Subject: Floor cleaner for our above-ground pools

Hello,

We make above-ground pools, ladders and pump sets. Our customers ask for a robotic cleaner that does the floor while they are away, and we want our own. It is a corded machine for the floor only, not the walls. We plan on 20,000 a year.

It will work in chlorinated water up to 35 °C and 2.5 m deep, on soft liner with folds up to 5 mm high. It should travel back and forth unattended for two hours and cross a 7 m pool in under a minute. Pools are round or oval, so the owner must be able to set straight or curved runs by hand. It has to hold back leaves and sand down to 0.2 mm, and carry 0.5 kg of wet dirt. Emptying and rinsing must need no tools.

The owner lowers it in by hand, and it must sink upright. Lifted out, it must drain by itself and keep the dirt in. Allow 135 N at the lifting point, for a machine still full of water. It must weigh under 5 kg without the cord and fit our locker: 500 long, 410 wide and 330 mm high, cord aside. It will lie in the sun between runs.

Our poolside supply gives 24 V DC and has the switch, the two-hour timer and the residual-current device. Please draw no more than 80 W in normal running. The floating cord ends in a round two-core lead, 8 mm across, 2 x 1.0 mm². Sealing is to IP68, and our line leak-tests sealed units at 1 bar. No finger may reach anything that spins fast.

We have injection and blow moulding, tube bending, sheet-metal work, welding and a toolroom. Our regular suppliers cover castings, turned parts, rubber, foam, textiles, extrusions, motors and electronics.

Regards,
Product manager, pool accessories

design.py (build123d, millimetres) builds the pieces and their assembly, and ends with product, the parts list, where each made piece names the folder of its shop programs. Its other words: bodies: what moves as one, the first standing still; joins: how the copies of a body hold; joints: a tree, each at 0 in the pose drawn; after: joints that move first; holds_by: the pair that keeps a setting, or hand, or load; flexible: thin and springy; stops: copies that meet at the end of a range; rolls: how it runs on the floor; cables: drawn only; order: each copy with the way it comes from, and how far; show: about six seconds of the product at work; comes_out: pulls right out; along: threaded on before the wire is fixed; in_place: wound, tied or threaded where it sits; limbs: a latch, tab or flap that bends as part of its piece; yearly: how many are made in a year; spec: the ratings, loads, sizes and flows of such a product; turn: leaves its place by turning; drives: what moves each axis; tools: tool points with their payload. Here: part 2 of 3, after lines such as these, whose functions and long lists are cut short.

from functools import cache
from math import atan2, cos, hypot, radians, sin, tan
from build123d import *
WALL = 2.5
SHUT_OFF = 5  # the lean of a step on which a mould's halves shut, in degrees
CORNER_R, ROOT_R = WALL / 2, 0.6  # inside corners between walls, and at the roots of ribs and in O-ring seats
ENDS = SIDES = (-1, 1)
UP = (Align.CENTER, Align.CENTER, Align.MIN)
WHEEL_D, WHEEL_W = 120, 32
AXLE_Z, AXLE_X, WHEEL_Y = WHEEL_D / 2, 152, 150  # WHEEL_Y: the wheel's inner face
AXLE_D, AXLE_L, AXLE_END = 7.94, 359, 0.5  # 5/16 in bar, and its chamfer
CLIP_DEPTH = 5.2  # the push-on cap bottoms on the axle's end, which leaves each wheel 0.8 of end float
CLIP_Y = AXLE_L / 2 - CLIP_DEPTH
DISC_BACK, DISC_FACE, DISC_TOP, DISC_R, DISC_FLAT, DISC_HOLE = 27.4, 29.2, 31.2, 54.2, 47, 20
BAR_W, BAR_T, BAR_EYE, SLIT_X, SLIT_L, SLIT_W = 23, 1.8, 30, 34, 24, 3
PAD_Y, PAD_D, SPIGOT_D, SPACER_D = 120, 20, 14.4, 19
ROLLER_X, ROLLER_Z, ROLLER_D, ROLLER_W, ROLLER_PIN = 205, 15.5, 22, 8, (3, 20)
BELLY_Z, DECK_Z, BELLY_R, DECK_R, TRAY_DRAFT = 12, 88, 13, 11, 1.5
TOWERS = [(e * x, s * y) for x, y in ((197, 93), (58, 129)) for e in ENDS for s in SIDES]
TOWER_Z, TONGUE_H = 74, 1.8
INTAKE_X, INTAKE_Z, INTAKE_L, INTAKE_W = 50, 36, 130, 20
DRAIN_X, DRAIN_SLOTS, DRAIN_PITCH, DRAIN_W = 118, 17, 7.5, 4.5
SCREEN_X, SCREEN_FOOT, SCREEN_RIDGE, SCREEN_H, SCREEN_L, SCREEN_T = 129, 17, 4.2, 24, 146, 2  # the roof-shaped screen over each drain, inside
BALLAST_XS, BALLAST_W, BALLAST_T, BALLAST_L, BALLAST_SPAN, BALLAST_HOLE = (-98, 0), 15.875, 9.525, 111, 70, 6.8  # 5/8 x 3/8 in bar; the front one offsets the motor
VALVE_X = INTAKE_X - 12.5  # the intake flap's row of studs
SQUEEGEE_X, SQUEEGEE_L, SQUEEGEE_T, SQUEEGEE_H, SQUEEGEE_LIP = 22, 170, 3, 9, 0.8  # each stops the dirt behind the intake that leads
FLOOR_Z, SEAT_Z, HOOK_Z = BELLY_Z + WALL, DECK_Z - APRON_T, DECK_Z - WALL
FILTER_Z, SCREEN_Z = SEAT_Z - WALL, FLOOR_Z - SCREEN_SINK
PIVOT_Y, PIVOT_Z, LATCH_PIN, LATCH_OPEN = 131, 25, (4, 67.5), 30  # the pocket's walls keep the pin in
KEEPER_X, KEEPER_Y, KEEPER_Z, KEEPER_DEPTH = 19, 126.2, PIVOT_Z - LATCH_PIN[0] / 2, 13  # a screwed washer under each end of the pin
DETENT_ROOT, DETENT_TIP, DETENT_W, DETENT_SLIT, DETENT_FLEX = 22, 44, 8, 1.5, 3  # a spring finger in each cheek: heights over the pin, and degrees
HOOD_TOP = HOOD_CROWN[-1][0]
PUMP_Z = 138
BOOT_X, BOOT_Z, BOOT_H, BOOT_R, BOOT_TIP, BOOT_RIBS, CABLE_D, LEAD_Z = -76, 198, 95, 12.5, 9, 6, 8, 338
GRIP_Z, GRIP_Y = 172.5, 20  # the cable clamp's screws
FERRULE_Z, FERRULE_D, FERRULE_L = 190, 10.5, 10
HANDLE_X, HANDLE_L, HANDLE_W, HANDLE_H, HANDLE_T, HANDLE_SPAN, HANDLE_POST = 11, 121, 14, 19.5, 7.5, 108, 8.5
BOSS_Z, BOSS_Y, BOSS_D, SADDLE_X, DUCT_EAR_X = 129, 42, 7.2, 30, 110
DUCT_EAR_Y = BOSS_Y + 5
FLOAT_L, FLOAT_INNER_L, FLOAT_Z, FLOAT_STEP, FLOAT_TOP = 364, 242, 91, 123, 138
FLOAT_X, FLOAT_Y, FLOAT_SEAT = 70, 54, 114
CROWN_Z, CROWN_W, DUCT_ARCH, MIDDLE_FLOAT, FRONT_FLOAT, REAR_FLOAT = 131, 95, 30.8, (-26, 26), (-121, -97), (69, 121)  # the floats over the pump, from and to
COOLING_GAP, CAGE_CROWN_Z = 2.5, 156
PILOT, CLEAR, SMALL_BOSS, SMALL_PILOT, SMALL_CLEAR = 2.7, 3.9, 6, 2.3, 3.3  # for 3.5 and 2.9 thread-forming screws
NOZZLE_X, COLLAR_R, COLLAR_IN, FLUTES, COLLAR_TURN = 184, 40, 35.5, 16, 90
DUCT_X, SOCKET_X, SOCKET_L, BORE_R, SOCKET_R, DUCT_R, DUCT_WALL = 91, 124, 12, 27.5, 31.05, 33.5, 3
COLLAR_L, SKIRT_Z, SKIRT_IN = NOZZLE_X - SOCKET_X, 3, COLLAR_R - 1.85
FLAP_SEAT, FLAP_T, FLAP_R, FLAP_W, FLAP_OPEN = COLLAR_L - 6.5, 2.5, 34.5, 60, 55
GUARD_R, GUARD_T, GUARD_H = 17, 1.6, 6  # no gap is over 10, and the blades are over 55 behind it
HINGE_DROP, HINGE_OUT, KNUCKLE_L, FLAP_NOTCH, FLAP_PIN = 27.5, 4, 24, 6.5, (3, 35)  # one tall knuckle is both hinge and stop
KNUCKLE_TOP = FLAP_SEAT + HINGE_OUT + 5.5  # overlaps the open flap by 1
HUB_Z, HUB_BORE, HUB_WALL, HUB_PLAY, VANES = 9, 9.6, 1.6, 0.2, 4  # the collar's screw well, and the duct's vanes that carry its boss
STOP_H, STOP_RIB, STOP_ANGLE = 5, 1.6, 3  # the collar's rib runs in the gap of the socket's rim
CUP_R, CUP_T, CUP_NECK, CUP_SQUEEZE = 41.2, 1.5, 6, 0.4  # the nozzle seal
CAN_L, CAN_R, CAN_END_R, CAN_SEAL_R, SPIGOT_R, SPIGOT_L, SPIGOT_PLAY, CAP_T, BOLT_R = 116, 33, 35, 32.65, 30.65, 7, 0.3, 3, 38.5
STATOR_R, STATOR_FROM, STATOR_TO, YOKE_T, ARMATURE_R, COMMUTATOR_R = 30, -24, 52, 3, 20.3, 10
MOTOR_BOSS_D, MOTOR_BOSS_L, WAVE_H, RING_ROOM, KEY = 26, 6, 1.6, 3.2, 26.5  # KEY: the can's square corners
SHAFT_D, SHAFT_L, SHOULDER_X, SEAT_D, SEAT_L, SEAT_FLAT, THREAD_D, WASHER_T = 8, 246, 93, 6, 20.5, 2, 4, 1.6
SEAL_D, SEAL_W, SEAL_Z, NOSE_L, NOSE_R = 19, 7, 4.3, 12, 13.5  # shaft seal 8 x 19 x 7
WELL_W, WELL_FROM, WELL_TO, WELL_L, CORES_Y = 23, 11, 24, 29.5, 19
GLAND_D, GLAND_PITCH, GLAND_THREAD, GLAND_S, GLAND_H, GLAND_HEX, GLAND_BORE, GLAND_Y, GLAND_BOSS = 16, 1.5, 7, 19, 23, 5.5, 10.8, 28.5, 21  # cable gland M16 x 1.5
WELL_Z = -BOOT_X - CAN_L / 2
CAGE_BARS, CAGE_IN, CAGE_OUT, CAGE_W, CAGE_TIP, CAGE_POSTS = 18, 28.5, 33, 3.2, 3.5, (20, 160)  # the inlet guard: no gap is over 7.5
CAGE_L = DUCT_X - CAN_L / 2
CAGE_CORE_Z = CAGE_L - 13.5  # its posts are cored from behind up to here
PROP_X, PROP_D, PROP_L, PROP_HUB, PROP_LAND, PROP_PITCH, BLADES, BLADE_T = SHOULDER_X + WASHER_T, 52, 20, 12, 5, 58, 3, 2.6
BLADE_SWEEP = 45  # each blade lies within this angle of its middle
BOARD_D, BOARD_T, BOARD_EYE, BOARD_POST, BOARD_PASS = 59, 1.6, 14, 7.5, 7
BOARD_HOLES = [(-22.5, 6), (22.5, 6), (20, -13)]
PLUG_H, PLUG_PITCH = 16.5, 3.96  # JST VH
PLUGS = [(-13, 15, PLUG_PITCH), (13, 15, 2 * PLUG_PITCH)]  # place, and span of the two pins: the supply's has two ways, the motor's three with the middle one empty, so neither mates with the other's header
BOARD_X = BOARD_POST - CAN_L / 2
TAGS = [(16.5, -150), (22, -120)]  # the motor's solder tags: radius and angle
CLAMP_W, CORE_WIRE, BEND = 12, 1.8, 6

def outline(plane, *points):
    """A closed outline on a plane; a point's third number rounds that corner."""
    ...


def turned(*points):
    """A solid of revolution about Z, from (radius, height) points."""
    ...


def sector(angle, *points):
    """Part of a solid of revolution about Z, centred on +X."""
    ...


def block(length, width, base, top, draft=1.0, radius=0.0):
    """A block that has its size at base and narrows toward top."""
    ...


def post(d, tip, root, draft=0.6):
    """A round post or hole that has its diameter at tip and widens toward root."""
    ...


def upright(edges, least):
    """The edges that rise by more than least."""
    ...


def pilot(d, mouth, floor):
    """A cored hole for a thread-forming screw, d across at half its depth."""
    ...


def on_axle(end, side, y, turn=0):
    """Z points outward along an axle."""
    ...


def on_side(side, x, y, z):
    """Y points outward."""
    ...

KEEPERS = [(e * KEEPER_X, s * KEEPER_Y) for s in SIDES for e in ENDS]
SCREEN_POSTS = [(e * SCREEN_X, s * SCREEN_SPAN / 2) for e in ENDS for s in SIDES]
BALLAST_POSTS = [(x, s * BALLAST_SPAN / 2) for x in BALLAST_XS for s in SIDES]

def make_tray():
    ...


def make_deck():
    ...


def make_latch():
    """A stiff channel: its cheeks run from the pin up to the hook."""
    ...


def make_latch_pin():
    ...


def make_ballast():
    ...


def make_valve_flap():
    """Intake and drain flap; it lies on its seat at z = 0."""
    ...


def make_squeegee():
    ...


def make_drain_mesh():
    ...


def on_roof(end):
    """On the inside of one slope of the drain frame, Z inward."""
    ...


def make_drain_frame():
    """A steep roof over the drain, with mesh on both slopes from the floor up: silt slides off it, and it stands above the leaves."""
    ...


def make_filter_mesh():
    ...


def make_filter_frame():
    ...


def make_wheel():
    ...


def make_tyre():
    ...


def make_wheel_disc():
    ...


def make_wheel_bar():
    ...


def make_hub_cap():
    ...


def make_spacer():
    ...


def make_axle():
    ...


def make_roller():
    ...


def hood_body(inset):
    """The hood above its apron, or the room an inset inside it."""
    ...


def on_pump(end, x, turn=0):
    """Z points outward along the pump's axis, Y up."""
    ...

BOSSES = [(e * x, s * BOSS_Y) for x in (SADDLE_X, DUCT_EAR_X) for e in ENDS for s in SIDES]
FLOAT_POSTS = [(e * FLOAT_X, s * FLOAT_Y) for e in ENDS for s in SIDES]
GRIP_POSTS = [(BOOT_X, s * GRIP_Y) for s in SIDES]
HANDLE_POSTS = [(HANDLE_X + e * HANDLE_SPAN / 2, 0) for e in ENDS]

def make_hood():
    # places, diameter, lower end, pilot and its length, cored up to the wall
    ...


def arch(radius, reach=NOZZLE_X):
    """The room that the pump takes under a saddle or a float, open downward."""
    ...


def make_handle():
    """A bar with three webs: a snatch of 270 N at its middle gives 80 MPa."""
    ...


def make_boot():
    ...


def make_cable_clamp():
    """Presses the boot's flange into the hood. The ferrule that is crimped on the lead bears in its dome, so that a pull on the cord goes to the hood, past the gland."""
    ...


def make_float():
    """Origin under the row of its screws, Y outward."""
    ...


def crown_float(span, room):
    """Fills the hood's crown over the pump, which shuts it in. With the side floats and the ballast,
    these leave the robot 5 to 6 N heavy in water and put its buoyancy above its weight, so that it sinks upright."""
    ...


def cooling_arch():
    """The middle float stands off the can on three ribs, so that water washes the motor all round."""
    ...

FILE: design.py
def cage_arch():
    """The rear float covers only the top of the inlet guard."""
    with BuildPart() as room:
        with Locations((-FRONT_FLOAT[1] - 50, 0)):
            add(arch(CAGE_OUT + 0.3, 50))
            add(block(100, 2 * CROWN_W, CAGE_CROWN_Z, CROWN_Z - 1, -SHUT_OFF))
        add(arch(DUCT_ARCH))
    return room.part


@cache
def make_middle_float():
    return crown_float(MIDDLE_FLOAT, cooling_arch())


@cache
def make_front_float():
    return crown_float(FRONT_FLOAT, arch(DUCT_ARCH))


@cache
def make_rear_float():
    return crown_float(REAR_FLOAT, cage_arch())


# ---------------------------------------------------------------- nozzles

CAGE_SCREWS = [(BOLT_R * cos(radians(a)), BOLT_R * sin(radians(a))) for a in CAGE_POSTS]


@cache
def make_duct():
    """Origin at the inlet, which plugs into the end cap's cage and is screwed to its two posts. Vanes behind the propeller carry the boss that the collar turns on."""
    floor, outer = SOCKET_X - DUCT_X, BORE_R + DUCT_WALL
    mouth, boss = floor + SOCKET_L, floor + HUB_Z + WALL + HUB_PLAY
    with BuildPart() as duct:
        with PolarLocations(BORE_R / 2 + 1, VANES, start_angle=45):
            add([block(BORE_R, 2.4, floor, floor + rise, 1) for rise in (-8, 9)])
        revolve(outline(Plane.XZ, (2, floor), (6.5, floor), (18, floor - 7), (BORE_R + 0.8, floor - 7), (BORE_R + 0.8, floor), (BORE_R - 0.5, floor), (8, floor + 8), (2, floor + 8)), Axis.Z, mode=Mode.INTERSECT)
        add(turned((0, floor), (SMALL_BOSS / 2 + 0.12, floor), (SMALL_BOSS / 2, boss - 0.4), (SMALL_BOSS / 2 - 0.4, boss), (0, boss)))
        fillet(upright(duct.edges(Select.NEW), 5), ROOT_R)
        add(pilot(SMALL_PILOT, boss, floor + 1.5), mode=Mode.SUBTRACT)
        revolve(outline(Plane.XZ, (BORE_R + 1.7, 0), (outer - 0.4, 0), (outer, 0.5), (outer + 0.35, floor - WALL, CORNER_R), (DUCT_R, floor - WALL), (DUCT_R - 0.2, mouth), (SOCKET_R + 0.8, mouth),
                        (SOCKET_R + 0.15, mouth - 1.5), (SOCKET_R, floor, ROOT_R), (BORE_R, floor), (BORE_R + 0.45, 3), (BORE_R + 0.9, 1.1)), Axis.Z)
        with Locations(Rotation(0, 0, 90)):  # the rim's ends stop the collar, which goes on only with its rib in the gap
            add(sector(360 - 2 * COLLAR_TURN - STOP_ANGLE, (SOCKET_R + 0.8, mouth), (DUCT_R - 0.2, mouth), (DUCT_R - 0.25, mouth + STOP_H), (SOCKET_R + 0.85, mouth + STOP_H)))
        with BuildSketch():
            add(ear_plan(0, CAGE_POSTS))
            Circle(outer - 0.8, mode=Mode.SUBTRACT)
            with Locations(*CAGE_SCREWS):
                Circle(SMALL_CLEAR / 2, mode=Mode.SUBTRACT)
        extrude(amount=WALL)
        ear, back = DUCT_EAR_X - DUCT_X, floor - WALL + 0.5
        with BuildPart():
            with Locations((0, BOSS_Z - PUMP_Z - WALL / 2)):
                add(block(2 * DUCT_EAR_Y, WALL + 2 * (back - ear) * tan(radians(0.7)), back, 6, 0.7))
            revolve(outline(Plane.XZ, (outer - 1, 6), (outer, 6), (BOSS_Y + 6, ear - 5), (2 * BOSS_Y, ear - 5), (2 * BOSS_Y, back), (outer - 1, back)), Axis.Z, mode=Mode.INTERSECT)
            with Locations(*[(s * BOSS_Y, BOSS_Z - PUMP_Z, ear) for s in SIDES]):
                Cylinder(CLEAR / 2, 8, rotation=(90, 0, 0), mode=Mode.SUBTRACT)
        fillet(upright(duct.edges(Select.NEW), 10), ROOT_R)
    return duct.part


CUP_X = SOCKET_X - WALL + 0.5
CUP_PEGS, CUP_PEG_D, CUP_PEG_L = [(s * (DUCT_R + WALL), BOSS_Z - PUMP_Z - WALL - 1.5) for s in SIDES], 2.5, 3


def cup(grow):
    """The room in the nozzle seal, grown."""
    r, length = CUP_R + grow, NOZZLE_X + 10 - CUP_X
    return turned((0, CUP_T - grow), (r - 1 - grow, CUP_T - grow), (r, CUP_T + 1), (r + length * tan(radians(0.6)), length), (0, length))


@cache
def make_nozzle_seal():
    """A soft cup that grips the duct and presses on the hood all round the collar's hole: no water gets in there behind the filter."""
    bore = DUCT_R - 0.6
    with BuildPart() as seal:
        add(cup(CUP_T))
        add(cup(0), mode=Mode.SUBTRACT)
        add(on_pump(1, CUP_X).inverse() * hood_body(WALL - CUP_SQUEEZE), mode=Mode.INTERSECT)
        add(turned((0, 0), (bore + CUP_T + 0.1, 0), (bore + CUP_T, CUP_NECK), (0, CUP_NECK)))
        add(post(2 * bore, CUP_NECK, 0), mode=Mode.SUBTRACT)
        with Locations(*CUP_PEGS):  # pegs under the duct's ears set it upright
            add(post(CUP_PEG_D, -CUP_PEG_L, 0.5))
    return seal.part


@cache
def make_collar():
    """Origin on the floor of the duct's socket."""
    tube, web = SOCKET_R - 0.15, FLAP_SEAT - WALL
    knuckle = FLAP_NOTCH * cos(radians(FLAP_OPEN)) + (HINGE_OUT - FLAP_T) * sin(radians(FLAP_OPEN))  # the open flap lands on it
    with BuildPart() as collar:
        revolve(outline(Plane.XZ, (BORE_R + 0.35, 0.3), (tube - 2, 0.3), (tube - 1.5, 0.9), (tube - 1.45, 3.3, ROOT_R), (tube - 0.3, 3.3), (tube, 3.8), (tube + 0.6, web, CORNER_R),
                        (SKIRT_IN - 0.6, web, CORNER_R), (SKIRT_IN, SKIRT_Z + 1), (SKIRT_IN + 0.7, SKIRT_Z), (COLLAR_R + 0.6, SKIRT_Z),
                        (COLLAR_R, COLLAR_L - 1), (COLLAR_R - 1, COLLAR_L), (COLLAR_IN + 0.2, COLLAR_L), (COLLAR_IN, FLAP_SEAT, ROOT_R), (BORE_R - 0.3, FLAP_SEAT)), Axis.Z)
        inner, outer, low = GUARD_R - GUARD_T / 2, GUARD_R + GUARD_T / 2, FLAP_SEAT - GUARD_H  # finger guard
        revolve(outline(Plane.XZ, (inner, FLAP_SEAT), (inner + 0.1, low), (outer - 0.1, low), (outer, FLAP_SEAT)), Axis.Z)
        with PolarLocations((BORE_R + HUB_BORE / 2) / 2 + 1, 6):
            add(block(BORE_R - HUB_BORE / 2 - 0.4, GUARD_T, FLAP_SEAT, low))
        r, lean, hole = HUB_BORE / 2, 0.4, SMALL_BOSS / 2 + 0.2  # a screw and washer in this well keep it on, so the guard comes off only with a screwdriver
        revolve(outline(Plane.XZ, (hole + 0.4, HUB_Z), (r + HUB_WALL, HUB_Z), (r + HUB_WALL + lean, FLAP_SEAT), (r + lean, FLAP_SEAT), (r, HUB_Z + WALL), (hole, HUB_Z + WALL), (hole, HUB_Z + 0.5)), Axis.Z)
        with Locations((0, -(tube + SKIRT_IN) / 2)):  # stop rib
            add(block(STOP_RIB, SKIRT_IN - tube + 1.5, SOCKET_L + 0.5, web + 1, -0.5))
        fillet([edge for edge in collar.edges(Select.NEW) if edge.center().Z > SOCKET_L + 1], ROOT_R)
        with BuildSketch(Plane.XY.offset(web)):  # the seat's straight lower edge
            Circle(BORE_R + 1)
            with Locations((0, FLAP_NOTCH + 2 - HINGE_DROP)):
                Rectangle(80, 80, align=(Align.CENTER, Align.MIN), mode=Mode.SUBTRACT)
        extrude(amount=WALL)
        with BuildPart():
            with Locations((0, knuckle - HINGE_DROP - 7.92)):
                add(block(KNUCKLE_L, 16, FLAP_SEAT, KNUCKLE_TOP, 0.6))
            Cylinder(COLLAR_IN + 2, 4 * COLLAR_L, mode=Mode.INTERSECT)
            with Locations((0, -HINGE_DROP - 5)):
                add(block(KNUCKLE_L - 5, 4.6, KNUCKLE_TOP, FLAP_SEAT), mode=Mode.SUBTRACT)
        with PolarLocations(COLLAR_R + 5, FLUTES, start_angle=180 / FLUTES), Locations((0, 0, COLLAR_L)):
            Cylinder(6.4, 100, rotation=(0, -1.8, 0), mode=Mode.SUBTRACT)
        with Locations((0, -HINGE_DROP, FLAP_SEAT + HINGE_OUT)):
            Cylinder(FLAP_PIN[0] / 2, KNUCKLE_L + 2, rotation=(0, 90, 0), mode=Mode.SUBTRACT)
            with GridLocations(2 * (FLAP_PIN[1] / 2 + 10), 0, 2, 1):  # the pin's way in and out
                Cylinder(FLAP_PIN[0] / 2 + 0.15, 24, rotation=(0, 90, 0), mode=Mode.SUBTRACT)
    return collar.part


@cache
def make_outlet_flap():
    """Origin on its pin, Z outward."""
    gap, ear = KNUCKLE_L + 0.6, 5
    with BuildPart() as flap:
        with BuildSketch(Plane.XY.offset(-HINGE_OUT)):
            with Locations((0, HINGE_DROP)):
                Circle(FLAP_R)
            Rectangle(FLAP_W, 100, align=(Align.CENTER, Align.MIN), mode=Mode.INTERSECT)
            Rectangle(gap, 2 * FLAP_NOTCH, mode=Mode.SUBTRACT)
        extrude(amount=FLAP_T)
        for s in SIDES:
            with BuildSketch(Plane.YZ.offset(s * (gap + ear) / 2)):
                Circle(3)
                Polygon((-2.95, -0.5), (-1.7, -2.47), (0, -HINGE_OUT), (9, -HINGE_OUT), (9, FLAP_T - HINGE_OUT), (1.8, 2.4), align=None)
            extrude(amount=ear / 2, both=True)
        Cylinder(FLAP_PIN[0] / 2 + 0.15, FLAP_W, rotation=(0, 90, 0), mode=Mode.SUBTRACT)
    return flap.part


# ---------------------------------------------------------------- motor unit

def ear_plan(z, angles=(45, 135, 225, 315)):
    with BuildSketch(Plane.XY.offset(z)) as plan:
        with Locations(*[Rotation(0, 0, a) * Location((BOLT_R, 0)) for a in angles]):
            Circle(3.5)
            Polygon((0.18, 3.495), (-9.2, 4), (-9.2, -4), (0.18, -3.495), align=None)
    return plan.sketch


def crush_ribs():
    """Six low ribs along the can's bore take up the mouldings' scatter: they centre both caps' spigots and the motor's brush end."""
    mouth = CAN_L / 2 - RING_ROOM
    land = [(CAN_SEAL_R - 1, mouth), (SPIGOT_R + SPIGOT_PLAY, mouth), (SPIGOT_R, mouth - 0.6), (SPIGOT_R, CAN_L / 2 - SPIGOT_L)]
    with BuildPart() as ribs:
        with PolarLocations(0, 6):
            add(sector(3, *land, (STATOR_R, STATOR_FROM + 4), (STATOR_R, STATOR_FROM - 2), *[(r, -z) for r, z in reversed(land)]))
    return ribs.part


@cache
def make_can():
    end, ring, stop = CAN_L / 2, SADDLE_X + CLAMP_W / 2 + 0.3, STATOR_FROM
    half = [(CAN_R, ring), (CAN_R + 1.6, ring + 0.3), (CAN_R + 1.6, ring + 1.5), (CAN_R, ring + 2.2), (CAN_R, end - 8), (CAN_END_R, end - 5), (CAN_END_R, end),
            (CAN_SEAL_R + 0.5, end), (CAN_SEAL_R, end - 0.7), (CAN_SEAL_R, end - RING_ROOM), (SPIGOT_R + SPIGOT_PLAY, end - RING_ROOM), (SPIGOT_R + SPIGOT_PLAY, end - SPIGOT_L)]
    between_ears = [(CAN_R + 12, end - 11), (CAN_R - 0.1, end - 14), (CAN_R - 0.1, end - 7), (CAN_END_R - 1, end - 4), (CAN_END_R - 1, end + 1), (0, end + 1)]
    with BuildPart() as can:
        for e in ENDS:
            extrude(ear_plan(e * end, (0, 90, 180, 270)), 14, dir=(0, 0, -e))
        revolve(outline(Plane.XZ, *between_ears, *[(r, -z) for r, z in reversed(between_ears)]), Axis.Z, mode=Mode.SUBTRACT)
        revolve(outline(Plane.XZ, *half, (STATOR_R + 0.21, stop), (STATOR_R - 1.5, stop), (STATOR_R - 1.5, stop - 2), (STATOR_R + 0.45, stop - 2), *[(r, -z) for r, z in reversed(half)]), Axis.Z)
        add(crush_ribs())
        with Locations(Rotation(0, 0, 45)), Locations((0, STATOR_R - 0.2, stop)):  # keys the stator
            Box(4, 2, 3, align=UP)
        with BuildPart():  # two square corners under each saddle take the motor's torque
            with Locations(*[(0, 0, e * SADDLE_X) for e in ENDS]):
                add(turned((CAN_R - 1, -2.2), (CAN_R + 6, -1.2), (CAN_R + 6, 1.2), (CAN_R - 1, 2.2)))
            with Locations(Rotation(0, 0, 45) * Location((0, KEY / 2))):
                Box(2 * KEY, KEY, CAN_L, mode=Mode.INTERSECT)
        for e in ENDS:
            with PolarLocations(BOLT_R, 4):
                add(pilot(SMALL_PILOT, e * end, e * (end - 11)), mode=Mode.SUBTRACT)
    return can.part


def cage_bar(tip):
    """One bar of the inlet guard, on +X; the duct seats on its end, inside its tip."""
    seat = BORE_R + DUCT_WALL + 0.1
    end = [(CAGE_OUT - 0.35, CAGE_L + CAGE_TIP), (seat + 0.5, CAGE_L + CAGE_TIP), (seat + 0.05, CAGE_L + CAGE_TIP - 1), (seat, CAGE_L)] if tip else [(CAGE_OUT - 0.3, CAGE_L)]
    with BuildPart() as bar:
        extrude(outline(Plane.XZ, (CAGE_IN, CAP_T), (CAGE_OUT, CAP_T), *end, (CAGE_IN + 0.3, CAGE_L)), CAGE_W, both=True)
        add(block(4 * CAGE_OUT, CAGE_W, CAP_T, CAGE_L + CAGE_TIP, 0.55), mode=Mode.INTERSECT)
    return bar.part


def end_cap(recess, left_out=()):
    """Origin on the can's end, Z outward. The seal goes in from the wet side, so that the water presses it onto its shoulder."""
    r, s, pilot_r = recess / 2, SEAL_D / 2, SPIGOT_R - 2.2
    with BuildPart() as cap:
        revolve(outline(Plane.XZ, (r, 0), (pilot_r - 0.1, 0, 1), (pilot_r, -SPIGOT_L), (SPIGOT_R - 0.5, -SPIGOT_L), (SPIGOT_R, -SPIGOT_L + 0.9), (SPIGOT_R, 0, ROOT_R / 2), (CAN_END_R, 0),
                        (CAN_END_R, CAP_T), (NOSE_R + 2, CAP_T), (NOSE_R + 0.1, CAP_T + 2), (NOSE_R - 0.05, NOSE_L - 1), (NOSE_R - 1, NOSE_L), (s + 0.5, NOSE_L), (s, NOSE_L - 0.9),
                        (s, SEAL_Z), (SHAFT_D / 2 + 1, SEAL_Z), (SHAFT_D / 2 + 1, WAVE_H), (r, WAVE_H)), Axis.Z)
        extrude(ear_plan(0) + ear_plan(0, CAGE_POSTS), CAP_T)
        with PolarLocations(BOLT_R, 4, start_angle=45):
            Cylinder(SMALL_CLEAR / 2, 10, mode=Mode.SUBTRACT)
        angles = [a for a in range(0, 360, 360 // CAGE_BARS) if a not in (*left_out, *CAGE_POSTS)]
        with Locations(*[Rotation(0, 0, a) for a in angles]):
            add(cage_bar(True))
        fillet([edge for edge in cap.edges().filter_by_position(Axis.Z, CAP_T - 0.01, CAP_T + 0.01) if CAGE_IN - 0.1 < hypot(edge.center().X, edge.center().Y) < CAGE_OUT + 0.1], CORNER_R)
        with Locations(*[Rotation(0, 0, a) for a in CAGE_POSTS]):
            add(cage_bar(False))
            with Locations((BOLT_R - 4.5, 0)):
                add(block(6, 2, CAP_T, CAGE_L, 0.55))
        with Locations(*CAGE_SCREWS):
            add(post(SMALL_BOSS, CAGE_L, CAP_T))
            add(pilot(SMALL_PILOT, CAGE_L, CAGE_L - 12), mode=Mode.SUBTRACT)
            add(post(3, CAGE_CORE_Z, 0), mode=Mode.SUBTRACT)
    return cap.part


@cache
def make_rear_cap():
    r, depth = MOTOR_BOSS_D / 2 + 0.05, 0.5 - MOTOR_BOSS_L
    with BuildPart() as cap:
        add(end_cap(2 * r))
        revolve(outline(Plane.XZ, (r, 0), (r, depth + 0.6), (r + 0.5, depth), (r + 2.2, depth), (r + 2.4, 0)), Axis.Z)  # centres the motor by its bearing boss
    return cap.part


def well(inset):
    """The potting well, or the room in it."""
    low, high = WELL_FROM + inset, WELL_TO - inset
    with BuildPart() as part:
        with Locations((0, (low + high) / 2)):
            add(block(WELL_W - 2 * inset, high - low, -1 if inset else 1, WELL_L - inset, 1, 3 - inset / 2))
    return part.part


def on_gland(y):
    """In the front cap, Z along the lead."""
    return Location((0, y, WELL_Z), (-90, 0, 0))


@cache
def make_front_cap():
    with BuildPart() as cap:
        add(well(0))
        add(post(2 * NOSE_R - 3, NOSE_L - 1, 0, 0), mode=Mode.SUBTRACT)
        add(end_cap(SEAL_D, left_out=(80, 100)))  # the well closes the cage here
        with Locations(on_gland(GLAND_Y)):
            add(post(GLAND_BOSS, 0, WELL_TO - GLAND_Y - 1, 1))
            Cylinder(GLAND_D / 2, 2 * GLAND_THREAD + 2, mode=Mode.SUBTRACT)
        add(well(WALL), mode=Mode.SUBTRACT)
        with Locations(*[(-x, y) for x, y in BOARD_HOLES]):
            add(post(SMALL_BOSS, -BOARD_POST, 0.5))
            add(pilot(SMALL_PILOT, -BOARD_POST, 1.5), mode=Mode.SUBTRACT)
    return cap.part


@cache
def make_potting():
    """The second barrier, behind the gland's seal: epoxy round the jacket's end and the two cores, which are bared and soldered solid here, so that no water creeps along them."""
    with BuildPart() as potting:
        add(well(WALL))
        split(bisect_by=Plane.XY.offset(1))
        with Locations(on_gland(CORES_Y)):
            Cylinder(GLAND_BORE / 2, GLAND_Y + GLAND_HEX - CORES_Y, align=UP)
        with BuildPart(mode=Mode.SUBTRACT):
            with Locations(on_gland(CORES_Y + BEND)):
                Cylinder(CABLE_D / 2 + 0.1, 20, align=UP)
            with Locations((0, CORES_Y + 2.5, WELL_Z - 2.5)):
                Box(5, 7.6, 8)
            with Locations((0, CORES_Y, 0)):
                Box(5, 2.6, 2 * WELL_Z - 4)
    return potting.part


def make_heat_paste():
    """Fills the drafted gap between the motor's yoke and the can."""
    first, last = STATOR_FROM + 8, STATOR_TO - 2
    bore = lambda z: STATOR_R + 0.21 + (SPIGOT_R + SPIGOT_PLAY - STATOR_R - 0.21) * (z - STATOR_FROM) / (CAN_L / 2 - SPIGOT_L - STATOR_FROM)
    with BuildPart() as paste:
        add(turned((STATOR_R, first), (bore(first), first), (bore(last), last), (STATOR_R, last)))
        add(crush_ribs(), mode=Mode.SUBTRACT)
    return paste.part


def screw_sector(first, last, reach):
    """What a sector between two angles sweeps as it screws along the propeller's hub."""
    height = PROP_L + 4
    twist = 360 * height / PROP_PITCH
    first, last = first - twist / 2, last - twist / 2
    with BuildSketch(Plane.XY.offset(-2)) as sector:
        with BuildLine():
            inner, outer = CenterArc((0, 0), PROP_HUB / 2 - 1.5, first, last - first), CenterArc((0, 0), reach, first, last - first)
            Line(inner @ 0, outer @ 0)
            Line(inner @ 1, outer @ 1)
        make_face()
    return Solid.extrude_linear_with_rotation(sector.sketch.face(), (0, 0, 0), (0, 0, height), twist)


def blade_plan():
    with BuildPart() as part:
        with BuildSketch():
            with Locations((PROP_D / 2 - 10, 0)):
                Ellipse(12, 10)
            Circle(PROP_D / 2, mode=Mode.INTERSECT)
        extrude(amount=PROP_L)
    return part.part


def under_blades(reach):
    """The room below the blades, where the hub is drafted the other way: a ramp under each, with a leaning step behind it."""
    crest = PROP_L / 2 + PROP_PITCH * BLADE_SWEEP / 360
    with BuildPart() as ramp:
        with Locations(Location((0, 0, crest), (0, 0, BLADE_SWEEP)) * Rotation(SHUT_OFF, 0, 0)):
            Box(4 * reach, 2 * reach, 3 * PROP_L, align=(Align.CENTER, Align.MAX, Align.CENTER))
        add(screw_sector(0, 150, reach), mode=Mode.INTERSECT)
    with BuildPart() as room:
        with PolarLocations(0, BLADES):
            add(ramp.part)
    return room.part


@cache
def make_propeller():
    half = 180 * BLADE_T / PROP_PITCH
    with BuildPart() as blade:
        add(screw_sector(-half, half, PROP_D / 2 + 2))
        add(blade_plan(), mode=Mode.INTERSECT)
    with BuildPart() as propeller:
        add(post(PROP_HUB - 0.3, PROP_L, 0, 0.7))
        add(under_blades(PROP_HUB) - post(PROP_HUB - 0.8, 0, PROP_L, 0.7), mode=Mode.SUBTRACT)
        with PolarLocations(0, BLADES):
            add(blade.part)
        with BuildSketch(Plane.XY.offset(PROP_L / 2)) as bore:
            Circle(SEAT_D / 2 + 0.02)
            with Locations((0, SEAT_FLAT + 0.02)):
                Rectangle(10, 4, align=(Align.CENTER, Align.MIN), mode=Mode.SUBTRACT)
        for e in ENDS:  # a parallel land centres it, and the hub runs 1.1 past the seat, so the nut clamps it square between two washers
            extrude(bore.sketch, PROP_LAND / 2, dir=(0, 0, e), mode=Mode.SUBTRACT)
            extrude(Location((0, 0, e * PROP_LAND / 2)) * bore.sketch, (PROP_L - PROP_LAND) / 2, dir=(0, 0, e), taper=-0.6, mode=Mode.SUBTRACT)
    return propeller.part


def clamp_band(grow, width):
    """The can's outline below the hood's bosses, grown, with the clamp's ears."""
    top = BOSS_Z - PUMP_Z
    with BuildPart() as band:
        with BuildSketch(Plane.YZ):
            Circle(CAN_R + grow)
            with Locations((0, top - grow)):
                Rectangle(2 * (BOSS_Y + 5 + 4 * (WALL - grow)), 50, align=(Align.CENTER, Align.MIN))
        extrude(amount=width / 2, both=True)
    return band.part


@cache
def make_motor_clamp():
    with BuildPart() as clamp:
        add(clamp_band(WALL, CLAMP_W))
        add(clamp_band(0, CLAMP_W), mode=Mode.SUBTRACT)
        add(block(CLAMP_W, 200, BOSS_Z - PUMP_Z, -50), mode=Mode.INTERSECT)
        with Locations(*[(0, s * BOSS_Y, BOSS_Z - PUMP_Z) for s in SIDES]):
            Cylinder(CLEAR / 2, 8, mode=Mode.SUBTRACT)
    return clamp.part


@cache
def make_board():
    with BuildPart() as board:
        with BuildSketch():
            Circle(BOARD_D / 2)
            Circle(BOARD_EYE / 2, mode=Mode.SUBTRACT)
            with Locations(*BOARD_HOLES):
                Circle(1.6, mode=Mode.SUBTRACT)
            with Locations((0, CORES_Y)):
                Circle(BOARD_PASS / 2, mode=Mode.SUBTRACT)
            with Locations(*[(x + s * span / 2, y) for x, y, span in PLUGS for s in SIDES]):
                Circle(0.85, mode=Mode.SUBTRACT)
        extrude(amount=BOARD_T)
    return board.part


# ---------------------------------------------------------------- bought parts

def make_stator():
    """The motor's case: steel yoke, two ferrite magnets, brushes and their tags, and two end shields with 608 bearings in their bosses."""
    bore, rear = SHAFT_D + 0.1, STATOR_TO - 1.5
    with BuildPart() as stator:
        add(make_washer(2 * (STATOR_R - YOKE_T), 2 * STATOR_R, rear - STATOR_FROM, STATOR_FROM))
        add(make_washer(bore, 2 * STATOR_R - 1, 2, STATOR_FROM))
        add(make_washer(bore, 2 * STATOR_R - 4, WALL, STATOR_TO - WALL))
        for z in (STATOR_FROM - MOTOR_BOSS_L, STATOR_TO):
            add(make_washer(bore, MOTOR_BOSS_D, MOTOR_BOSS_L, z))
        with BuildSketch(Plane.XY.offset(-1)):
            Circle(STATOR_R - 1)
            Circle(ARMATURE_R + 0.7, mode=Mode.SUBTRACT)
            Rectangle(80, 20, mode=Mode.SUBTRACT)
        extrude(amount=44)
        with Locations(*[(s * (COMMUTATOR_R + 8.05), 0, STATOR_FROM + 2) for s in SIDES]):
            Box(12, 8, 9, align=UP)
        with Locations(*[(s * (COMMUTATOR_R + 2.05), 0, STATOR_FROM + 4) for s in SIDES]):
            Box(4, 5, 5, align=UP)
        with Locations(*[Rotation(0, 0, angle) * Location((r, 0, STATOR_FROM - 5)) for r, angle in TAGS]):
            Box(4, 0.8, 5, align=UP)
        with Locations((0, STATOR_R - 0.5, STATOR_FROM)):
            Box(4.2, 2.6, 3.2, align=UP, mode=Mode.SUBTRACT)
    return stator.part


def make_armature():
    """The motor's rotor, wound, skimmed and balanced on its polished stainless shaft, which has a seat with a flat and an M4 thread at each end."""
    r, seat, end = SHAFT_D / 2, SHOULDER_X + SEAT_L, SHAFT_L / 2
    half = [(r, SHOULDER_X - 0.8), (r - 0.25, SHOULDER_X), (SEAT_D / 2, SHOULDER_X), (SEAT_D / 2, seat - 0.4), (SEAT_D / 2 - 0.4, seat), (THREAD_D / 2, seat), (THREAD_D / 2, end - 0.5), (THREAD_D / 2 - 0.5, end), (0, end)]
    with BuildPart() as armature:
        revolve(outline(Plane.XZ, *half, *[(x, -z) for x, z in reversed(half)], (r, STATOR_FROM + 2.5), (COMMUTATOR_R, STATOR_FROM + 2.5), (COMMUTATOR_R, -11), (15, -9), (18, -5), (18, 1),
                        (ARMATURE_R, 1), (ARMATURE_R, 41), (18, 41), (18, 45), (14, 49), (r, 49)), Axis.Z)
        with Locations((0, 0, 21)), PolarLocations(ARMATURE_R, 12):
            Box(4, 2, 40, mode=Mode.SUBTRACT)
        with Locations(*[(0, SEAT_FLAT + 2, e * (PROP_X + seat) / 2) for e in ENDS]):
            Box(10, 4, seat - PROP_X, mode=Mode.SUBTRACT)
    return armature.part


def make_washer(bore, outside, thickness, z=0):
    return turned((bore / 2, z), (outside / 2, z), (outside / 2, z + thickness), (bore / 2, z + thickness))


def make_gland():
    r, s, bore = GLAND_D / 2, GLAND_S / 2, GLAND_BORE / 2
    with BuildPart() as gland:
        for low, high in ((1, GLAND_HEX), (GLAND_HEX + 1, 15)):
            with BuildSketch(Plane.XY.offset(low)):
                RegularPolygon(s, 6, major_radius=False)
                Circle(r - 1, mode=Mode.SUBTRACT)
            extrude(amount=high - low)
        revolve(outline(Plane.XZ, (bore, -GLAND_THREAD), (r - 0.7, -GLAND_THREAD), (r, 0.7 - GLAND_THREAD), (r, 0), (s - 0.1, 0), (s - 0.1, 1), (r, 1), (r, 15), (s - 0.4, 15), (s - 0.8, 19),
                        (6.2, GLAND_H), (CABLE_D / 2, GLAND_H), (CABLE_D / 2, GLAND_HEX), (bore, GLAND_HEX)), Axis.Z)
    return gland.part


def make_screw(d, length):
    """Thread-forming pan head screw with a cross recess."""
    head = 0.95 * d
    with BuildPart() as screw:
        revolve(outline(Plane.XZ, (0, -length), (0.1 * d, -length), (d / 2, 0.8 * d - length), (d / 2, 0), (head, 0), (head, 0.48 * d), (0.65 * d, 0.83 * d), (0, 0.83 * d)), Axis.Z)
        with Locations((0, 0, 0.83 * d)), PolarLocations(0, 2, angular_range=180):
            Box(d, 0.2 * d, 0.9 * d, mode=Mode.SUBTRACT)
    return screw.part


def make_pin(d, length):
    with BuildPart() as pin:
        Cylinder(d / 2, length, align=UP)
        chamfer(pin.edges().filter_by(GeomType.CIRCLE), d / 10)
    return pin.part


def make_grooved_pin(d, length):
    """ISO 8742: three ridges stand along its middle third."""
    with BuildPart() as pin:
        add(make_pin(d, length))
        with Locations((0, 0, length / 2)), PolarLocations(d / 2 - 0.25, 3):
            Cylinder(0.3, length / 3)
    return pin.part


def make_locknut():
    with BuildPart() as nut:
        with BuildSketch():
            RegularPolygon(3.5, 6, major_radius=False)
        extrude(amount=3.2)
        Cylinder(3.3, 5, align=UP)
        Cylinder(THREAD_D / 2, 5, align=UP, mode=Mode.SUBTRACT)
    return nut.part

def make_axle_clip():
    """Push-on cap: six teeth bite into the axle, and its crown bottoms on the axle's end."""
    bite, top = AXLE_D / 2 - 0.02, CLIP_DEPTH + 0.4
    with BuildPart() as clip:
        revolve(outline(Plane.XZ, (bite, 1), (5.8, 0), (8, 0), (8, 2.4), (6.6, top - 1.2), (4.2, top), (0, top), (0, CLIP_DEPTH), (4.1, CLIP_DEPTH), (6.3, top - 1.5), (7.6, 2.3),
                        (7.6, 0.3), (5.9, 0.3), (bite, 1.4)), Axis.Z)
        with PolarLocations(bite, 6):
            Box(3.6, 0.6, 4, mode=Mode.SUBTRACT)
    return clip.part


def make_o_ring(bore, cord):
    with BuildPart() as ring:
        Torus((bore + cord) / 2, cord / 2)
    return ring.part


def make_shaft_seal():
    """Two lips; the open side faces the water at +z."""
    r, out = SHAFT_D / 2 - 0.1, SEAL_D / 2 + 0.1  # its rubber is squeezed in the bore and on the shaft
    return turned((out - 0.4, 0), (out, 0.7), (out, SEAL_W), (out - 1.4, SEAL_W), (out - 1.4, 2), (r + 2, 2), (r + 2.2, 6.5), (r + 1.5, 6.5), (r, 5), (r + 1.2, 2.2), (r, 0.9), (r + 1.5, 0))


def make_wave_washer():
    wave = (WAVE_H - 0.3) / 2
    rim = lambda r: Edge.make_spline([(r * cos(radians(a)), r * sin(radians(a)), wave + wave * cos(radians(3 * a))) for a in range(0, 360, 10)], periodic=True)
    with BuildPart() as washer:
        extrude(Face.make_surface_from_curves(rim(10.7), rim(12.8)), amount=0.3, dir=(0, 0, 1))
    return washer.part


def make_plug(span):  # JST VH: only the header is soldered, and the keyed plug comes off it; drawn as one piece
    with BuildPart() as plug:
        Box(span + 3.9, 8.5, PLUG_H, align=UP)
        with Locations((0, -5, 5)):
            Box(4, 1.6, 10, align=UP)
    return plug.part


def on_hinge(end):
    return on_pump(end, SOCKET_X + FLAP_SEAT + HINGE_OUT) * Location((0, -HINGE_DROP))


def on_board(x, y, z):
    return on_pump(1, BOARD_X) * Location((x, y, z))


def from_below(x, y, z):
    return Location((x, y, z), (180, 0, 0))


CORNERS = [(e, s) for e in ENDS for s in SIDES]
ALONG_X, ALONG_Y = Rotation(0, 90, 0), Rotation(-90, 0, 0)

if __name__ == "__main__":
    screw, can_screw, small_screw = make_screw(3.5, 13), make_screw(2.9, 13), make_screw(2.9, 9.5)
    axle_washer, clip, wide_washer, thick_washer = make_washer(8.4, 16, 1.6), make_axle_clip(), make_washer(3.7, 11, 0.8), make_washer(4.3, 12, WASHER_T)
    collar_washer, shoulder_washer = make_washer(3.2, 9, 0.8), make_washer(6.4, 12, WASHER_T)
    seal, can_ring, collar_ring, locknut = make_shaft_seal(), make_o_ring(SPIGOT_R + CAN_SEAL_R - 2.5, 2.5), make_o_ring(58.5, 2), make_locknut()
    supply_plug, motor_plug = [make_plug(span) for x, y, span in PLUGS]
    latch_pin, flap_pin, roller_pin = make_latch_pin(), make_grooved_pin(*FLAP_PIN), make_pin(*ROLLER_PIN)
    assembly = Compound(children=[
        Location() * make_tray(),  # Tray-1
        Location() * make_deck(),  # Deck-1
        *[from_below(x, y, TOWER_Z - WALL) * screw for x, y in TOWERS],  # Deck screw
        *[Location((e * VALVE_X, 0, INTAKE_Z), (0, 0, 90 - 90 * e)) * make_valve_flap() for e in ENDS],  # Intake flap
        *[Location((e * DRAIN_X, 0, BELLY_Z), (180, 0, 90 - 90 * e)) * make_valve_flap() for e in ENDS],  # Drain flap
        *[Location((e * SQUEEGEE_X, 0, BELLY_Z)) * make_squeegee() for e in ENDS],  # Squeegee
        *[Location((e * SCREEN_X, 0, SCREEN_Z)) * make_drain_frame() for e in ENDS],  # Drain frame
        *[Location((e * SCREEN_X, 0, SCREEN_Z)) * on_roof(s) * make_drain_mesh() for e, s in CORNERS],  # Drain mesh
        *[Location((x, y, SCREEN_Z + SCREEN_H + SCREEN_T)) * small_screw for x, y in SCREEN_POSTS],  # Drain screw
        *[Location((x, 0, FLOOR_Z)) * make_ballast() for x in BALLAST_XS],  # Ballast
        *[Location((x, y, FLOOR_Z + BALLAST_T)) * wide_washer for x, y in BALLAST_POSTS],  # Ballast washer
        *[Location((x, y, FLOOR_Z + BALLAST_T + 0.8)) * small_screw for x, y in BALLAST_POSTS],  # Ballast screw
        *[Location((e * ROLLER_X, 0, ROLLER_Z)) * ALONG_Y * make_roller() for e in ENDS],  # Nose roller
        *[Location((e * ROLLER_X, -ROLLER_PIN[1] / 2, ROLLER_Z)) * ALONG_Y * roller_pin for e in ENDS],  # Roller pin
        *[on_side(s, 0, PIVOT_Y, PIVOT_Z) * make_latch() for s in SIDES],  # Latch
        *[Location((-LATCH_PIN[1] / 2, s * PIVOT_Y, PIVOT_Z)) * ALONG_X * latch_pin for s in SIDES],  # Latch pin
        *[from_below(x, y, KEEPER_Z) * thick_washer for x, y in KEEPERS],  # Keeper washer
        *[from_below(x, y, KEEPER_Z - WASHER_T) * screw for x, y in KEEPERS],  # Keeper screw
        *[on_axle(e, 1, 0) * make_axle() for e in ENDS],  # Axle
        *[on_axle(e, s, PAD_Y) * make_spacer() for e, s in CORNERS],  # Spacer
        *[on_axle(e, s, WHEEL_Y) * make_wheel() for e, s in CORNERS],  # Wheel
        *[on_axle(e, s, WHEEL_Y) * make_tyre() for e, s in CORNERS],  # Tyre
        *[on_axle(e, s, CLIP_Y - 1.6) * axle_washer for e, s in CORNERS],  # Thrust washer
        *[on_axle(e, s, CLIP_Y) * clip for e, s in CORNERS],  # Axle clip
        *[on_axle(e, s, WHEEL_Y) * make_wheel_disc() for e, s in CORNERS],  # Wheel disc
        *[on_axle(e, s, WHEEL_Y + DISC_FACE) * make_wheel_bar() for e, s in CORNERS],  # Wheel bar
        *[on_axle(e, s, WHEEL_Y + DISC_FACE + BAR_T) * make_hub_cap() for e, s in CORNERS],  # Hub cap
        Location((0, 0, FILTER_Z)) * make_filter_frame(),  # Filter frame-1
        Location((0, 0, FILTER_Z)) * make_filter_mesh(),  # Filter mesh-1
        Location() * make_hood(),  # Hood-1
        Location((HANDLE_X, 0, HOOD_TOP)) * make_handle(),  # Handle-1
        *[from_below(x, y, HOOD_TOP - WALL) * screw for x, y in HANDLE_POSTS],  # Handle screw
        Location((BOOT_X, 0, BOOT_Z)) * make_boot(),  # Cable boot-1
        Location((BOOT_X, 0, GRIP_Z)) * make_cable_clamp(),  # Cable clamp-1
        *[from_below(x, y, GRIP_Z - WALL) * small_screw for x, y in GRIP_POSTS],  # Cable clamp screw
        *[on_side(s, 0, FLOAT_Y, FLOAT_Z) * make_float() for s in SIDES],  # Float
        *[from_below(x, y, FLOAT_SEAT) * wide_washer for x, y in FLOAT_POSTS],  # Float washer
        *[from_below(x, y, FLOAT_SEAT - 0.8) * screw for x, y in FLOAT_POSTS],  # Float screw
        Location() * make_front_float(),  # Front float-1
        Location() * make_middle_float(),  # Middle float-1
        Location() * make_rear_float(),  # Rear float-1
        on_pump(1, 0, -45) * make_can(),  # Motor can-1
        on_pump(-1, CAN_L / 2) * make_front_cap(),  # Front cap-1
        on_pump(1, CAN_L / 2) * make_rear_cap(),  # Rear cap-1
        on_pump(-1, CAN_L / 2) * make_potting(),  # Potting-1
        on_pump(-1, CAN_L / 2) * on_gland(GLAND_Y) * make_gland(),  # Lead gland-1
        Location((BOOT_X, 0, FERRULE_Z)) * make_washer(CABLE_D, FERRULE_D, FERRULE_L),  # Cable ferrule-1
        *[on_pump(e, (CAN_L - RING_ROOM) / 2) * can_ring for e in ENDS],  # Can O-ring
        *[on_pump(e, CAN_L / 2 + CAP_T, 45 + 90 * k) * Location((BOLT_R, 0)) * can_screw for e in ENDS for k in range(4)],  # Can screw
        on_pump(1, 0) * make_stator(),  # Motor stator-1
        on_pump(1, 0) * make_armature(),  # Motor armature-1
        on_pump(1, 0, -45) * make_heat_paste(),  # Heat paste-1
        on_pump(1, CAN_L / 2) * make_wave_washer(),  # Wave washer-1
        *[on_pump(e, CAN_L / 2 + SEAL_Z) * seal for e in ENDS],  # Shaft seal
        on_board(0, 0, 0) * make_board(),  # Control board-1
        *[on_board(x, y, BOARD_T) * small_screw for x, y in BOARD_HOLES],  # Board screw
        on_board(*PLUGS[0][:2], BOARD_T) * supply_plug,  # Supply plug-1
        on_board(*PLUGS[1][:2], BOARD_T) * motor_plug,  # Motor plug-1
        *[on_pump(e, SHOULDER_X) * shoulder_washer for e in ENDS],  # Shoulder washer
        *[on_pump(e, PROP_X) * make_propeller() for e in ENDS],  # Propeller
        *[on_pump(e, PROP_X + PROP_L) * thick_washer for e in ENDS],  # Propeller washer
        *[on_pump(e, PROP_X + PROP_L + WASHER_T) * locknut for e in ENDS],  # Propeller nut
        *[Location((e * SADDLE_X, 0, PUMP_Z)) * make_motor_clamp() for e in ENDS],  # Motor clamp
        *[from_below(x, y, BOSS_Z - WALL) * screw for x, y in BOSSES],  # Pump screw
        *[on_pump(e, DUCT_X) * make_duct() for e in ENDS],  # Duct
        *[on_pump(e, DUCT_X + WALL) * Location(at) * can_screw for e in ENDS for at in CAGE_SCREWS],  # Duct screw
        *[on_pump(e, CUP_X) * make_nozzle_seal() for e in ENDS],  # Nozzle seal
        *[on_pump(e, SOCKET_X + 1.6) * collar_ring for e in ENDS],  # Collar O-ring
        *[on_pump(e, SOCKET_X) * make_collar() for e in ENDS],  # Nozzle collar
        *[on_pump(e, SOCKET_X + HUB_Z + WALL + HUB_PLAY) * collar_washer for e in ENDS],  # Collar washer
        *[on_pump(e, SOCKET_X + HUB_Z + WALL + HUB_PLAY + 0.8) * small_screw for e in ENDS],  # Collar screw
        *[on_hinge(e) * make_outlet_flap() for e in ENDS],  # Outlet flap
        *[on_hinge(e) * Location((-FLAP_PIN[1] / 2, 0)) * ALONG_X * flap_pin for e in ENDS],  # Flap pin
    ])


def made(folder, material, finish, **more):
    return {"folder": folder, "material": material, "finish": finish, **more}


def tapping(size):
    return {"bought": f"TAPPING {size}", "finish": "stainless steel", "material": "stainless steel 316"}


def copies(name, *numbers):
    return [f"{name}-{n}" for n in numbers]


def put(*names, way, travel, **more):
    return {"put": list(names), "from": list(way), "travel": travel, **more}


def group(name, *steps):
    return {"group": name, "steps": list(steps)}


def point(body, place, way):
    """A point of a cable, from a place and a direction in that place's frame."""
    return [body, list(place.position), list((Location((0, 0, 0), place.orientation) * Location(way)).position)]


ABOVE, BELOW, FRONT, REAR = (0, 0, 1), (0, 0, -1), (-1, 0, 0), (1, 0, 0)
NAMES, HANDS = {-1: "front", 1: "rear"}, {-1: "left", 1: "right"}
NUMBERED = list(enumerate(ENDS, 1))
WHEELS = [(k, e, s, f"{NAMES[e]} {HANDS[s]} wheel") for k, (e, s) in enumerate(CORNERS, 1)]
MOTOR = "brushed permanent-magnet DC motor 60 x 76 with ball bearings and a double-ended 8 mm 316 shaft, 24 V, 80 W in, 0.2 N m at 2800 rpm"
BLACK, GREY, PALE = "#1f1d1f plastic", "#6b696c plastic", "#d2d3d2 plastic"
RPM = 2800
PLUG_TOP = BOARD_T + PLUG_H
CROWN_FLOATS = ["Front float-1", "Middle float-1", "Rear float-1"]


def detent(side, end):
    return f"{HANDS[side]} {NAMES[end]} hook"


def supply_core(s):
    """From the lead's end in the potting, through the board, back into the supply plug."""
    x, y, span = PLUGS[0]
    return [["hood", [BOOT_X, s * 1.2, PUMP_Z + CORES_Y + BEND], BELOW], ["hood", [BOOT_X + BEND, s * 1.2, PUMP_Z + CORES_Y], REAR],
            point("hood", on_board(s * 1.2, CORES_Y, PLUG_TOP - 2), ABOVE), point("hood", on_board(x + s * span / 2, y, PLUG_TOP), BELOW)]


def motor_lead(s, radius, angle):
    """From the motor plug half way round the motor's boss to a brush's tag: long enough to be plugged in with the front cap 40 mm out."""
    x, y, span = PLUGS[1]
    turns = [radians(a) for a in (*range(20, angle, -45), angle + 1)]
    way = [point("hood", on_board(radius * cos(a), radius * sin(a), PLUG_TOP + BEND), (sin(a), -cos(a), 0)) for a in turns]
    return [point("hood", on_board(x + s * span / 2, y, PLUG_TOP), ABOVE), *way]


product = {
    "name": "Robotic pool floor cleaner",
    "yearly": 20000,
    "pieces": {
        "Tray": made("tray", "ABS", BLACK),
        "Deck": made("deck", "ASA", BLACK),
        "Intake flap": made("valve_flap", "silicone", "grey rubber"),
        "Drain flap": made("valve_flap", "silicone", "black rubber"),
        "Squeegee": made("squeegee", "TPE", "black rubber"),
        "Drain frame": made("drain_frame", "PP", "white plastic"),
        "Drain mesh": made("drain_mesh", "fabric", "white fabric"),
        "Ballast": made("ballast", "stainless steel 316", "stainless steel"),
        "Latch pin": made("latch_pin", "stainless steel 316", "stainless steel"),
        "Nose roller": made("roller", "acetal (POM)", GREY),
        "Latch": made("latch", "ASA", "#4a474c plastic"),
        "Axle": made("axle", "stainless steel 316", "stainless steel"),
        "Spacer": made("spacer", "acetal (POM)", BLACK),
        "Wheel": made("wheel", "PP", "#b4b3b4 plastic"),
        "Tyre": made("tyre", "TPE", "black rubber"),
        "Wheel disc": made("wheel_disc", "ASA", PALE),
        "Wheel bar": made("wheel_bar", "ASA", BLACK),
        "Hub cap": made("hub_cap", "PP", "#10b4b8 plastic"),
        "Filter frame": made("filter_frame", "PP", "white plastic"),
        "Filter mesh": made("filter_mesh", "fabric", "white fabric"),
        "Hood": made("hood", "ASA", "#009ddb plastic"),
        "Handle": made("handle", "PBT-GF30", PALE),
        "Cable boot": made("boot", "TPU", "black rubber"),
        "Cable clamp": made("cable_clamp", "PBT-GF30", BLACK),
        "Float": made("float", "foam", "white foam"),  # all floats: stiff closed-cell foam that keeps its volume at 2.5 m
        "Front float": made("front_float", "foam", "white foam"),
        "Middle float": made("middle_float", "foam", "white foam"),
        "Rear float": made("rear_float", "foam", "white foam"),
        "Motor can": made("can", "PBT-GF30", GREY),
        "Front cap": made("front_cap", "PBT-GF30", GREY),
        "Rear cap": made("rear_cap", "PBT-GF30", GREY),
        "Control board": made("board", "FR4", "green"),
        "Propeller": made("propeller", "PP-GF30", BLACK),
        "Motor clamp": made("motor_clamp", "ABS", BLACK),
        "Duct": made("duct", "ABS", BLACK),
        "Nozzle seal": made("nozzle_seal", "TPE", "black rubber"),
        "Nozzle collar": made("collar", "ASA", "#262325 plastic"),
        "Outlet flap": made("outlet_flap", "PP", GREY),
        "Motor stator": {"bought": MOTOR, "material": "steel", "finish": "zinc steel", "grams": 550},
        "Motor armature": {"bought": MOTOR, "material": "steel", "finish": "stainless steel", "grams": 550,
                           "threads": [{"male": True, "d": THREAD_D, "pitch": 0.7, "from": [0, 0, e * SHAFT_L / 2], "to": [0, 0, e * (SHOULDER_X + SEAT_L + 1)]} for e in ENDS]},
        "Heat paste": {"bought": "heat-conducting silicone gap filler, 1 W/m K", "material": "silicone", "finish": "grey rubber", "grams": 13},
        "Lead gland": {"bought": "nylon compression gland M16 x 1.5 for an 8 mm lead, with sealing ring, IP68 to 5 bar", "material": "PA6", "finish": "light grey plastic", "grams": 6.4,
                        "threads": [{"male": True, "d": GLAND_D, "pitch": GLAND_PITCH, "from": [0, 0, 0], "to": [0, 0, -GLAND_THREAD]}]},
        "Cable ferrule": {"bought": "crimp ferrule for an 8 mm cable, 10 long, stainless, crimped into the jacket", "material": "stainless steel 316", "finish": "stainless steel", "grams": 1.5},
        "Wave washer": {"bought": "wave spring washer 25.6 x 21.4 x 0.3, free height 3, 40 N at 1.6", "material": "spring steel", "finish": "bright steel", "grams": 0.37, "flexible": True},
        "Shaft seal": {"bought": "rotary shaft seal 8 x 19 x 7, twin lip, nbr, stainless spring, 1 bar", "material": "rubber NBR", "finish": "black rubber", "grams": 3.5},
        "Can O-ring": {"bought": "ORING 60x2.5", "material": "rubber NBR"},
        "Collar O-ring": {"bought": "ORING 58x2", "material": "rubber EPDM"},
        "Potting": {"bought": "epoxy potting resin", "material": "epoxy", "finish": "black plastic", "grams": 3.5},
        "Supply plug": {"bought": "JST VH header B2P-VH and keyed plug VHR-2N, 2 poles, 10 A", "material": "PA6", "finish": "white plastic", "grams": 1.5},
        "Motor plug": {"bought": "JST VH header B2P3-VH and keyed plug VHR-3N, 3 ways with 2 poles, 10 A", "material": "PA6", "finish": "white plastic", "grams": 2},
        "Flap pin": {"bought": "centre-grooved pin ISO 8742 3 x 35, stainless", "finish": "stainless steel", "material": "stainless steel 316", "grams": 1.9},
        "Roller pin": {"bought": "ISO2338 3x20", "finish": "stainless steel", "material": "stainless steel 316"},
        "Thrust washer": {"bought": "NYLON M8"},
        "Axle clip": {"bought": "push-on axle cap for a 5/16 in shaft, domed, stainless", "finish": "stainless steel", "material": "stainless spring steel 301", "grams": 1.3, "flexible": True},
        **{name: {"bought": "large or penny washer ISO7093 M3.5, 11 x 0.8, stainless A4", "material": "stainless steel 316", "finish": "stainless steel", "grams": 0.5}
           for name in ("Float washer", "Ballast washer")},
        **{name: {"bought": "thick washer DIN 7349 M4, 12 x 1.6, stainless A4", "finish": "stainless steel", "material": "stainless steel 316", "grams": 1.2}
           for name in ("Propeller washer", "Keeper washer")},
        "Shoulder washer": {"bought": "ISO7089 M6", "finish": "stainless steel", "material": "stainless steel 316"},
        "Collar washer": {"bought": "large or penny washer ISO7093 M3, 9 x 0.8, stainless A4", "material": "stainless steel 316", "finish": "stainless steel", "grams": 0.35},
        "Propeller nut": {"bought": "ISO10511 M4", "finish": "stainless steel", "material": "stainless steel 316"},
        **{name: tapping("3.5x13") for name in ("Deck screw", "Handle screw", "Float screw", "Pump screw", "Keeper screw")},
        **{name: tapping("2.9x9.5") for name in ("Cable clamp screw", "Board screw", "Drain screw", "Ballast screw", "Collar screw")},
        **{name: tapping("2.9x13") for name in ("Can screw", "Duct screw")},
    },
    "bodies": {
        "tray": ["Tray-1"],
        "hood": ["Hood-1", "Handle-1", "Cable boot-1", "Cable clamp-1", "Motor can-1", "Front cap-1", "Rear cap-1", "Potting-1", "Motor stator-1", "Wave washer-1",
                 "Heat paste-1", "Lead gland-1", "Cable ferrule-1", *copies("Duct screw", 1, 2, 3, 4),
                 "Control board-1", "Supply plug-1", "Motor plug-1", *copies("Board screw", 1, 2, 3), *copies("Float washer", 1, 2, 3, 4), *copies("Float screw", 1, 2, 3, 4),
                 *copies("Can screw", *range(1, 9)), *copies("Pump screw", *range(1, 9)), *CROWN_FLOATS,
                 *[f"{name}-{k}" for k in (1, 2) for name in ("Handle screw", "Cable clamp screw", "Float", "Can O-ring", "Shaft seal", "Motor clamp", "Duct", "Collar O-ring",
                                                                "Nozzle seal", "Collar washer", "Collar screw")]],
        "rotor": ["Motor armature-1", *[f"{name}-{k}" for k in (1, 2) for name in ("Shoulder washer", "Propeller", "Propeller washer", "Propeller nut")]],
        **{f"{NAMES[e]} collar": [f"Nozzle collar-{k}", f"Flap pin-{k}"] for k, e in NUMBERED},
        **{f"{NAMES[e]} flap": [f"Outlet flap-{k}"] for k, e in NUMBERED},
        **{f"{NAMES[e]} roller": [f"Nose roller-{k}"] for k, e in NUMBERED},
        **{f"{HANDS[s]} latch": [f"Latch-{k}"] for k, s in NUMBERED},
        **{name: [f"{piece}-{k}" for piece in ("Wheel", "Tyre", "Wheel disc", "Wheel bar", "Hub cap")] for k, e, s, name in WHEELS},
    },
    "joins": [
        *[[f"{name}-{k}", "Tray-1", "snap"] for k in (1, 2) for name in ("Intake flap", "Drain flap", "Squeegee", "Roller pin", "Latch pin")],
        *[[f"{a}-{k}", f"{b}-{k}", how] for k in (1, 2, 3, 4) for a, b, how in (("Tyre", "Wheel", "snap"), ("Wheel disc", "Wheel", "snap"), ("Hub cap", "Wheel disc", "snap"))],
        *[[f"Axle clip-{k}", f"Axle-{(k + 1) // 2}", "press"] for k in (1, 2, 3, 4)],
        ["Filter frame-1", "Filter mesh-1", "overmould"], ["Filter frame-1", "Deck-1", "rests"],
        *[[f"Drain frame-{(k + 1) // 2}", f"Drain mesh-{k}", "weld"] for k in (1, 2, 3, 4)],
        ["Heat paste-1", "Motor can-1", "glue"], ["Potting-1", "Front cap-1", "glue"],
        ["Supply plug-1", "Control board-1", "solder"], ["Motor plug-1", "Control board-1", "solder"],
        ["Shaft seal-1", "Front cap-1", "press"], ["Shaft seal-2", "Rear cap-1", "press"],
        *[[f"Flap pin-{k}", f"Nozzle collar-{k}", "press"] for k in (1, 2)],
        *[[f"Nozzle seal-{k}", f"Duct-{k}", "press"] for k in (1, 2)],
    ],
    "joints": [
        *[{"name": name, "type": "hinge", "on": "tray", "moves": name, "at": [e * AXLE_X, s * (WHEEL_Y + WHEEL_W / 2), AXLE_Z], "axis": [0, 1, 0]} for k, e, s, name in WHEELS],
        *[{"name": f"{NAMES[e]} roller", "type": "hinge", "on": "tray", "moves": f"{NAMES[e]} roller", "at": [e * ROLLER_X, 0, ROLLER_Z], "axis": [0, 1, 0]} for e in ENDS],
        *[{"name": f"{HANDS[s]} latch", "type": "hinge", "on": "tray", "moves": f"{HANDS[s]} latch", "at": [0, s * PIVOT_Y, PIVOT_Z], "axis": [-s, 0, 0], "range": [0, LATCH_OPEN],
           "holds_by": [f"Latch-{k}", "Tray-1"], "after": {detent(s, e): DETENT_FLEX for e in ENDS}} for k, s in NUMBERED],
        {"name": "hood lift", "type": "slide", "on": "tray", "moves": "hood", "at": [0, 0, DECK_Z], "axis": [0, 0, 1], "range": [0, 120], "comes_out": True, "holds_by": "hand",
         "after": {"left latch": LATCH_OPEN, "right latch": LATCH_OPEN}},
        {"name": "pump", "type": "hinge", "on": "hood", "moves": "rotor", "at": [0, 0, PUMP_Z], "axis": [1, 0, 0]},
        *[{"name": f"{NAMES[e]} collar", "type": "hinge", "on": "hood", "moves": f"{NAMES[e]} collar", "at": [e * (SOCKET_X + SOCKET_L / 2), 0, PUMP_Z], "axis": [1, 0, 0],
           "range": [-COLLAR_TURN, COLLAR_TURN], "holds_by": [f"Collar O-ring-{k}", f"Nozzle collar-{k}"]} for k, e in NUMBERED],
        *[{"name": f"{NAMES[e]} flap", "type": "hinge", "on": f"{NAMES[e]} collar", "moves": f"{NAMES[e]} flap", "at": list(on_hinge(e).position), "axis": [0, e, 0],
           "range": [0, FLAP_OPEN], "holds_by": "load"} for e in ENDS],
    ],
    "stops": [
        *[{"joint": f"{NAMES[e]} collar", "at": s * COLLAR_TURN, "between": [f"Nozzle collar-{k}", f"Duct-{k}"]} for k, e in NUMBERED for s in SIDES],
        *[{"joint": f"{NAMES[e]} flap", "at": at, "between": [f"Outlet flap-{k}", f"Nozzle collar-{k}"]} for k, e in NUMBERED for at in (0, FLAP_OPEN)],
        *[{"joint": f"{HANDS[s]} latch", "at": at, "between": [f"Latch-{k}", "Tray-1"]} for k, s in NUMBERED for at in (0, LATCH_OPEN)],
        {"joint": "hood lift", "at": 0, "between": ["Hood-1", "Deck-1"]},
    ],
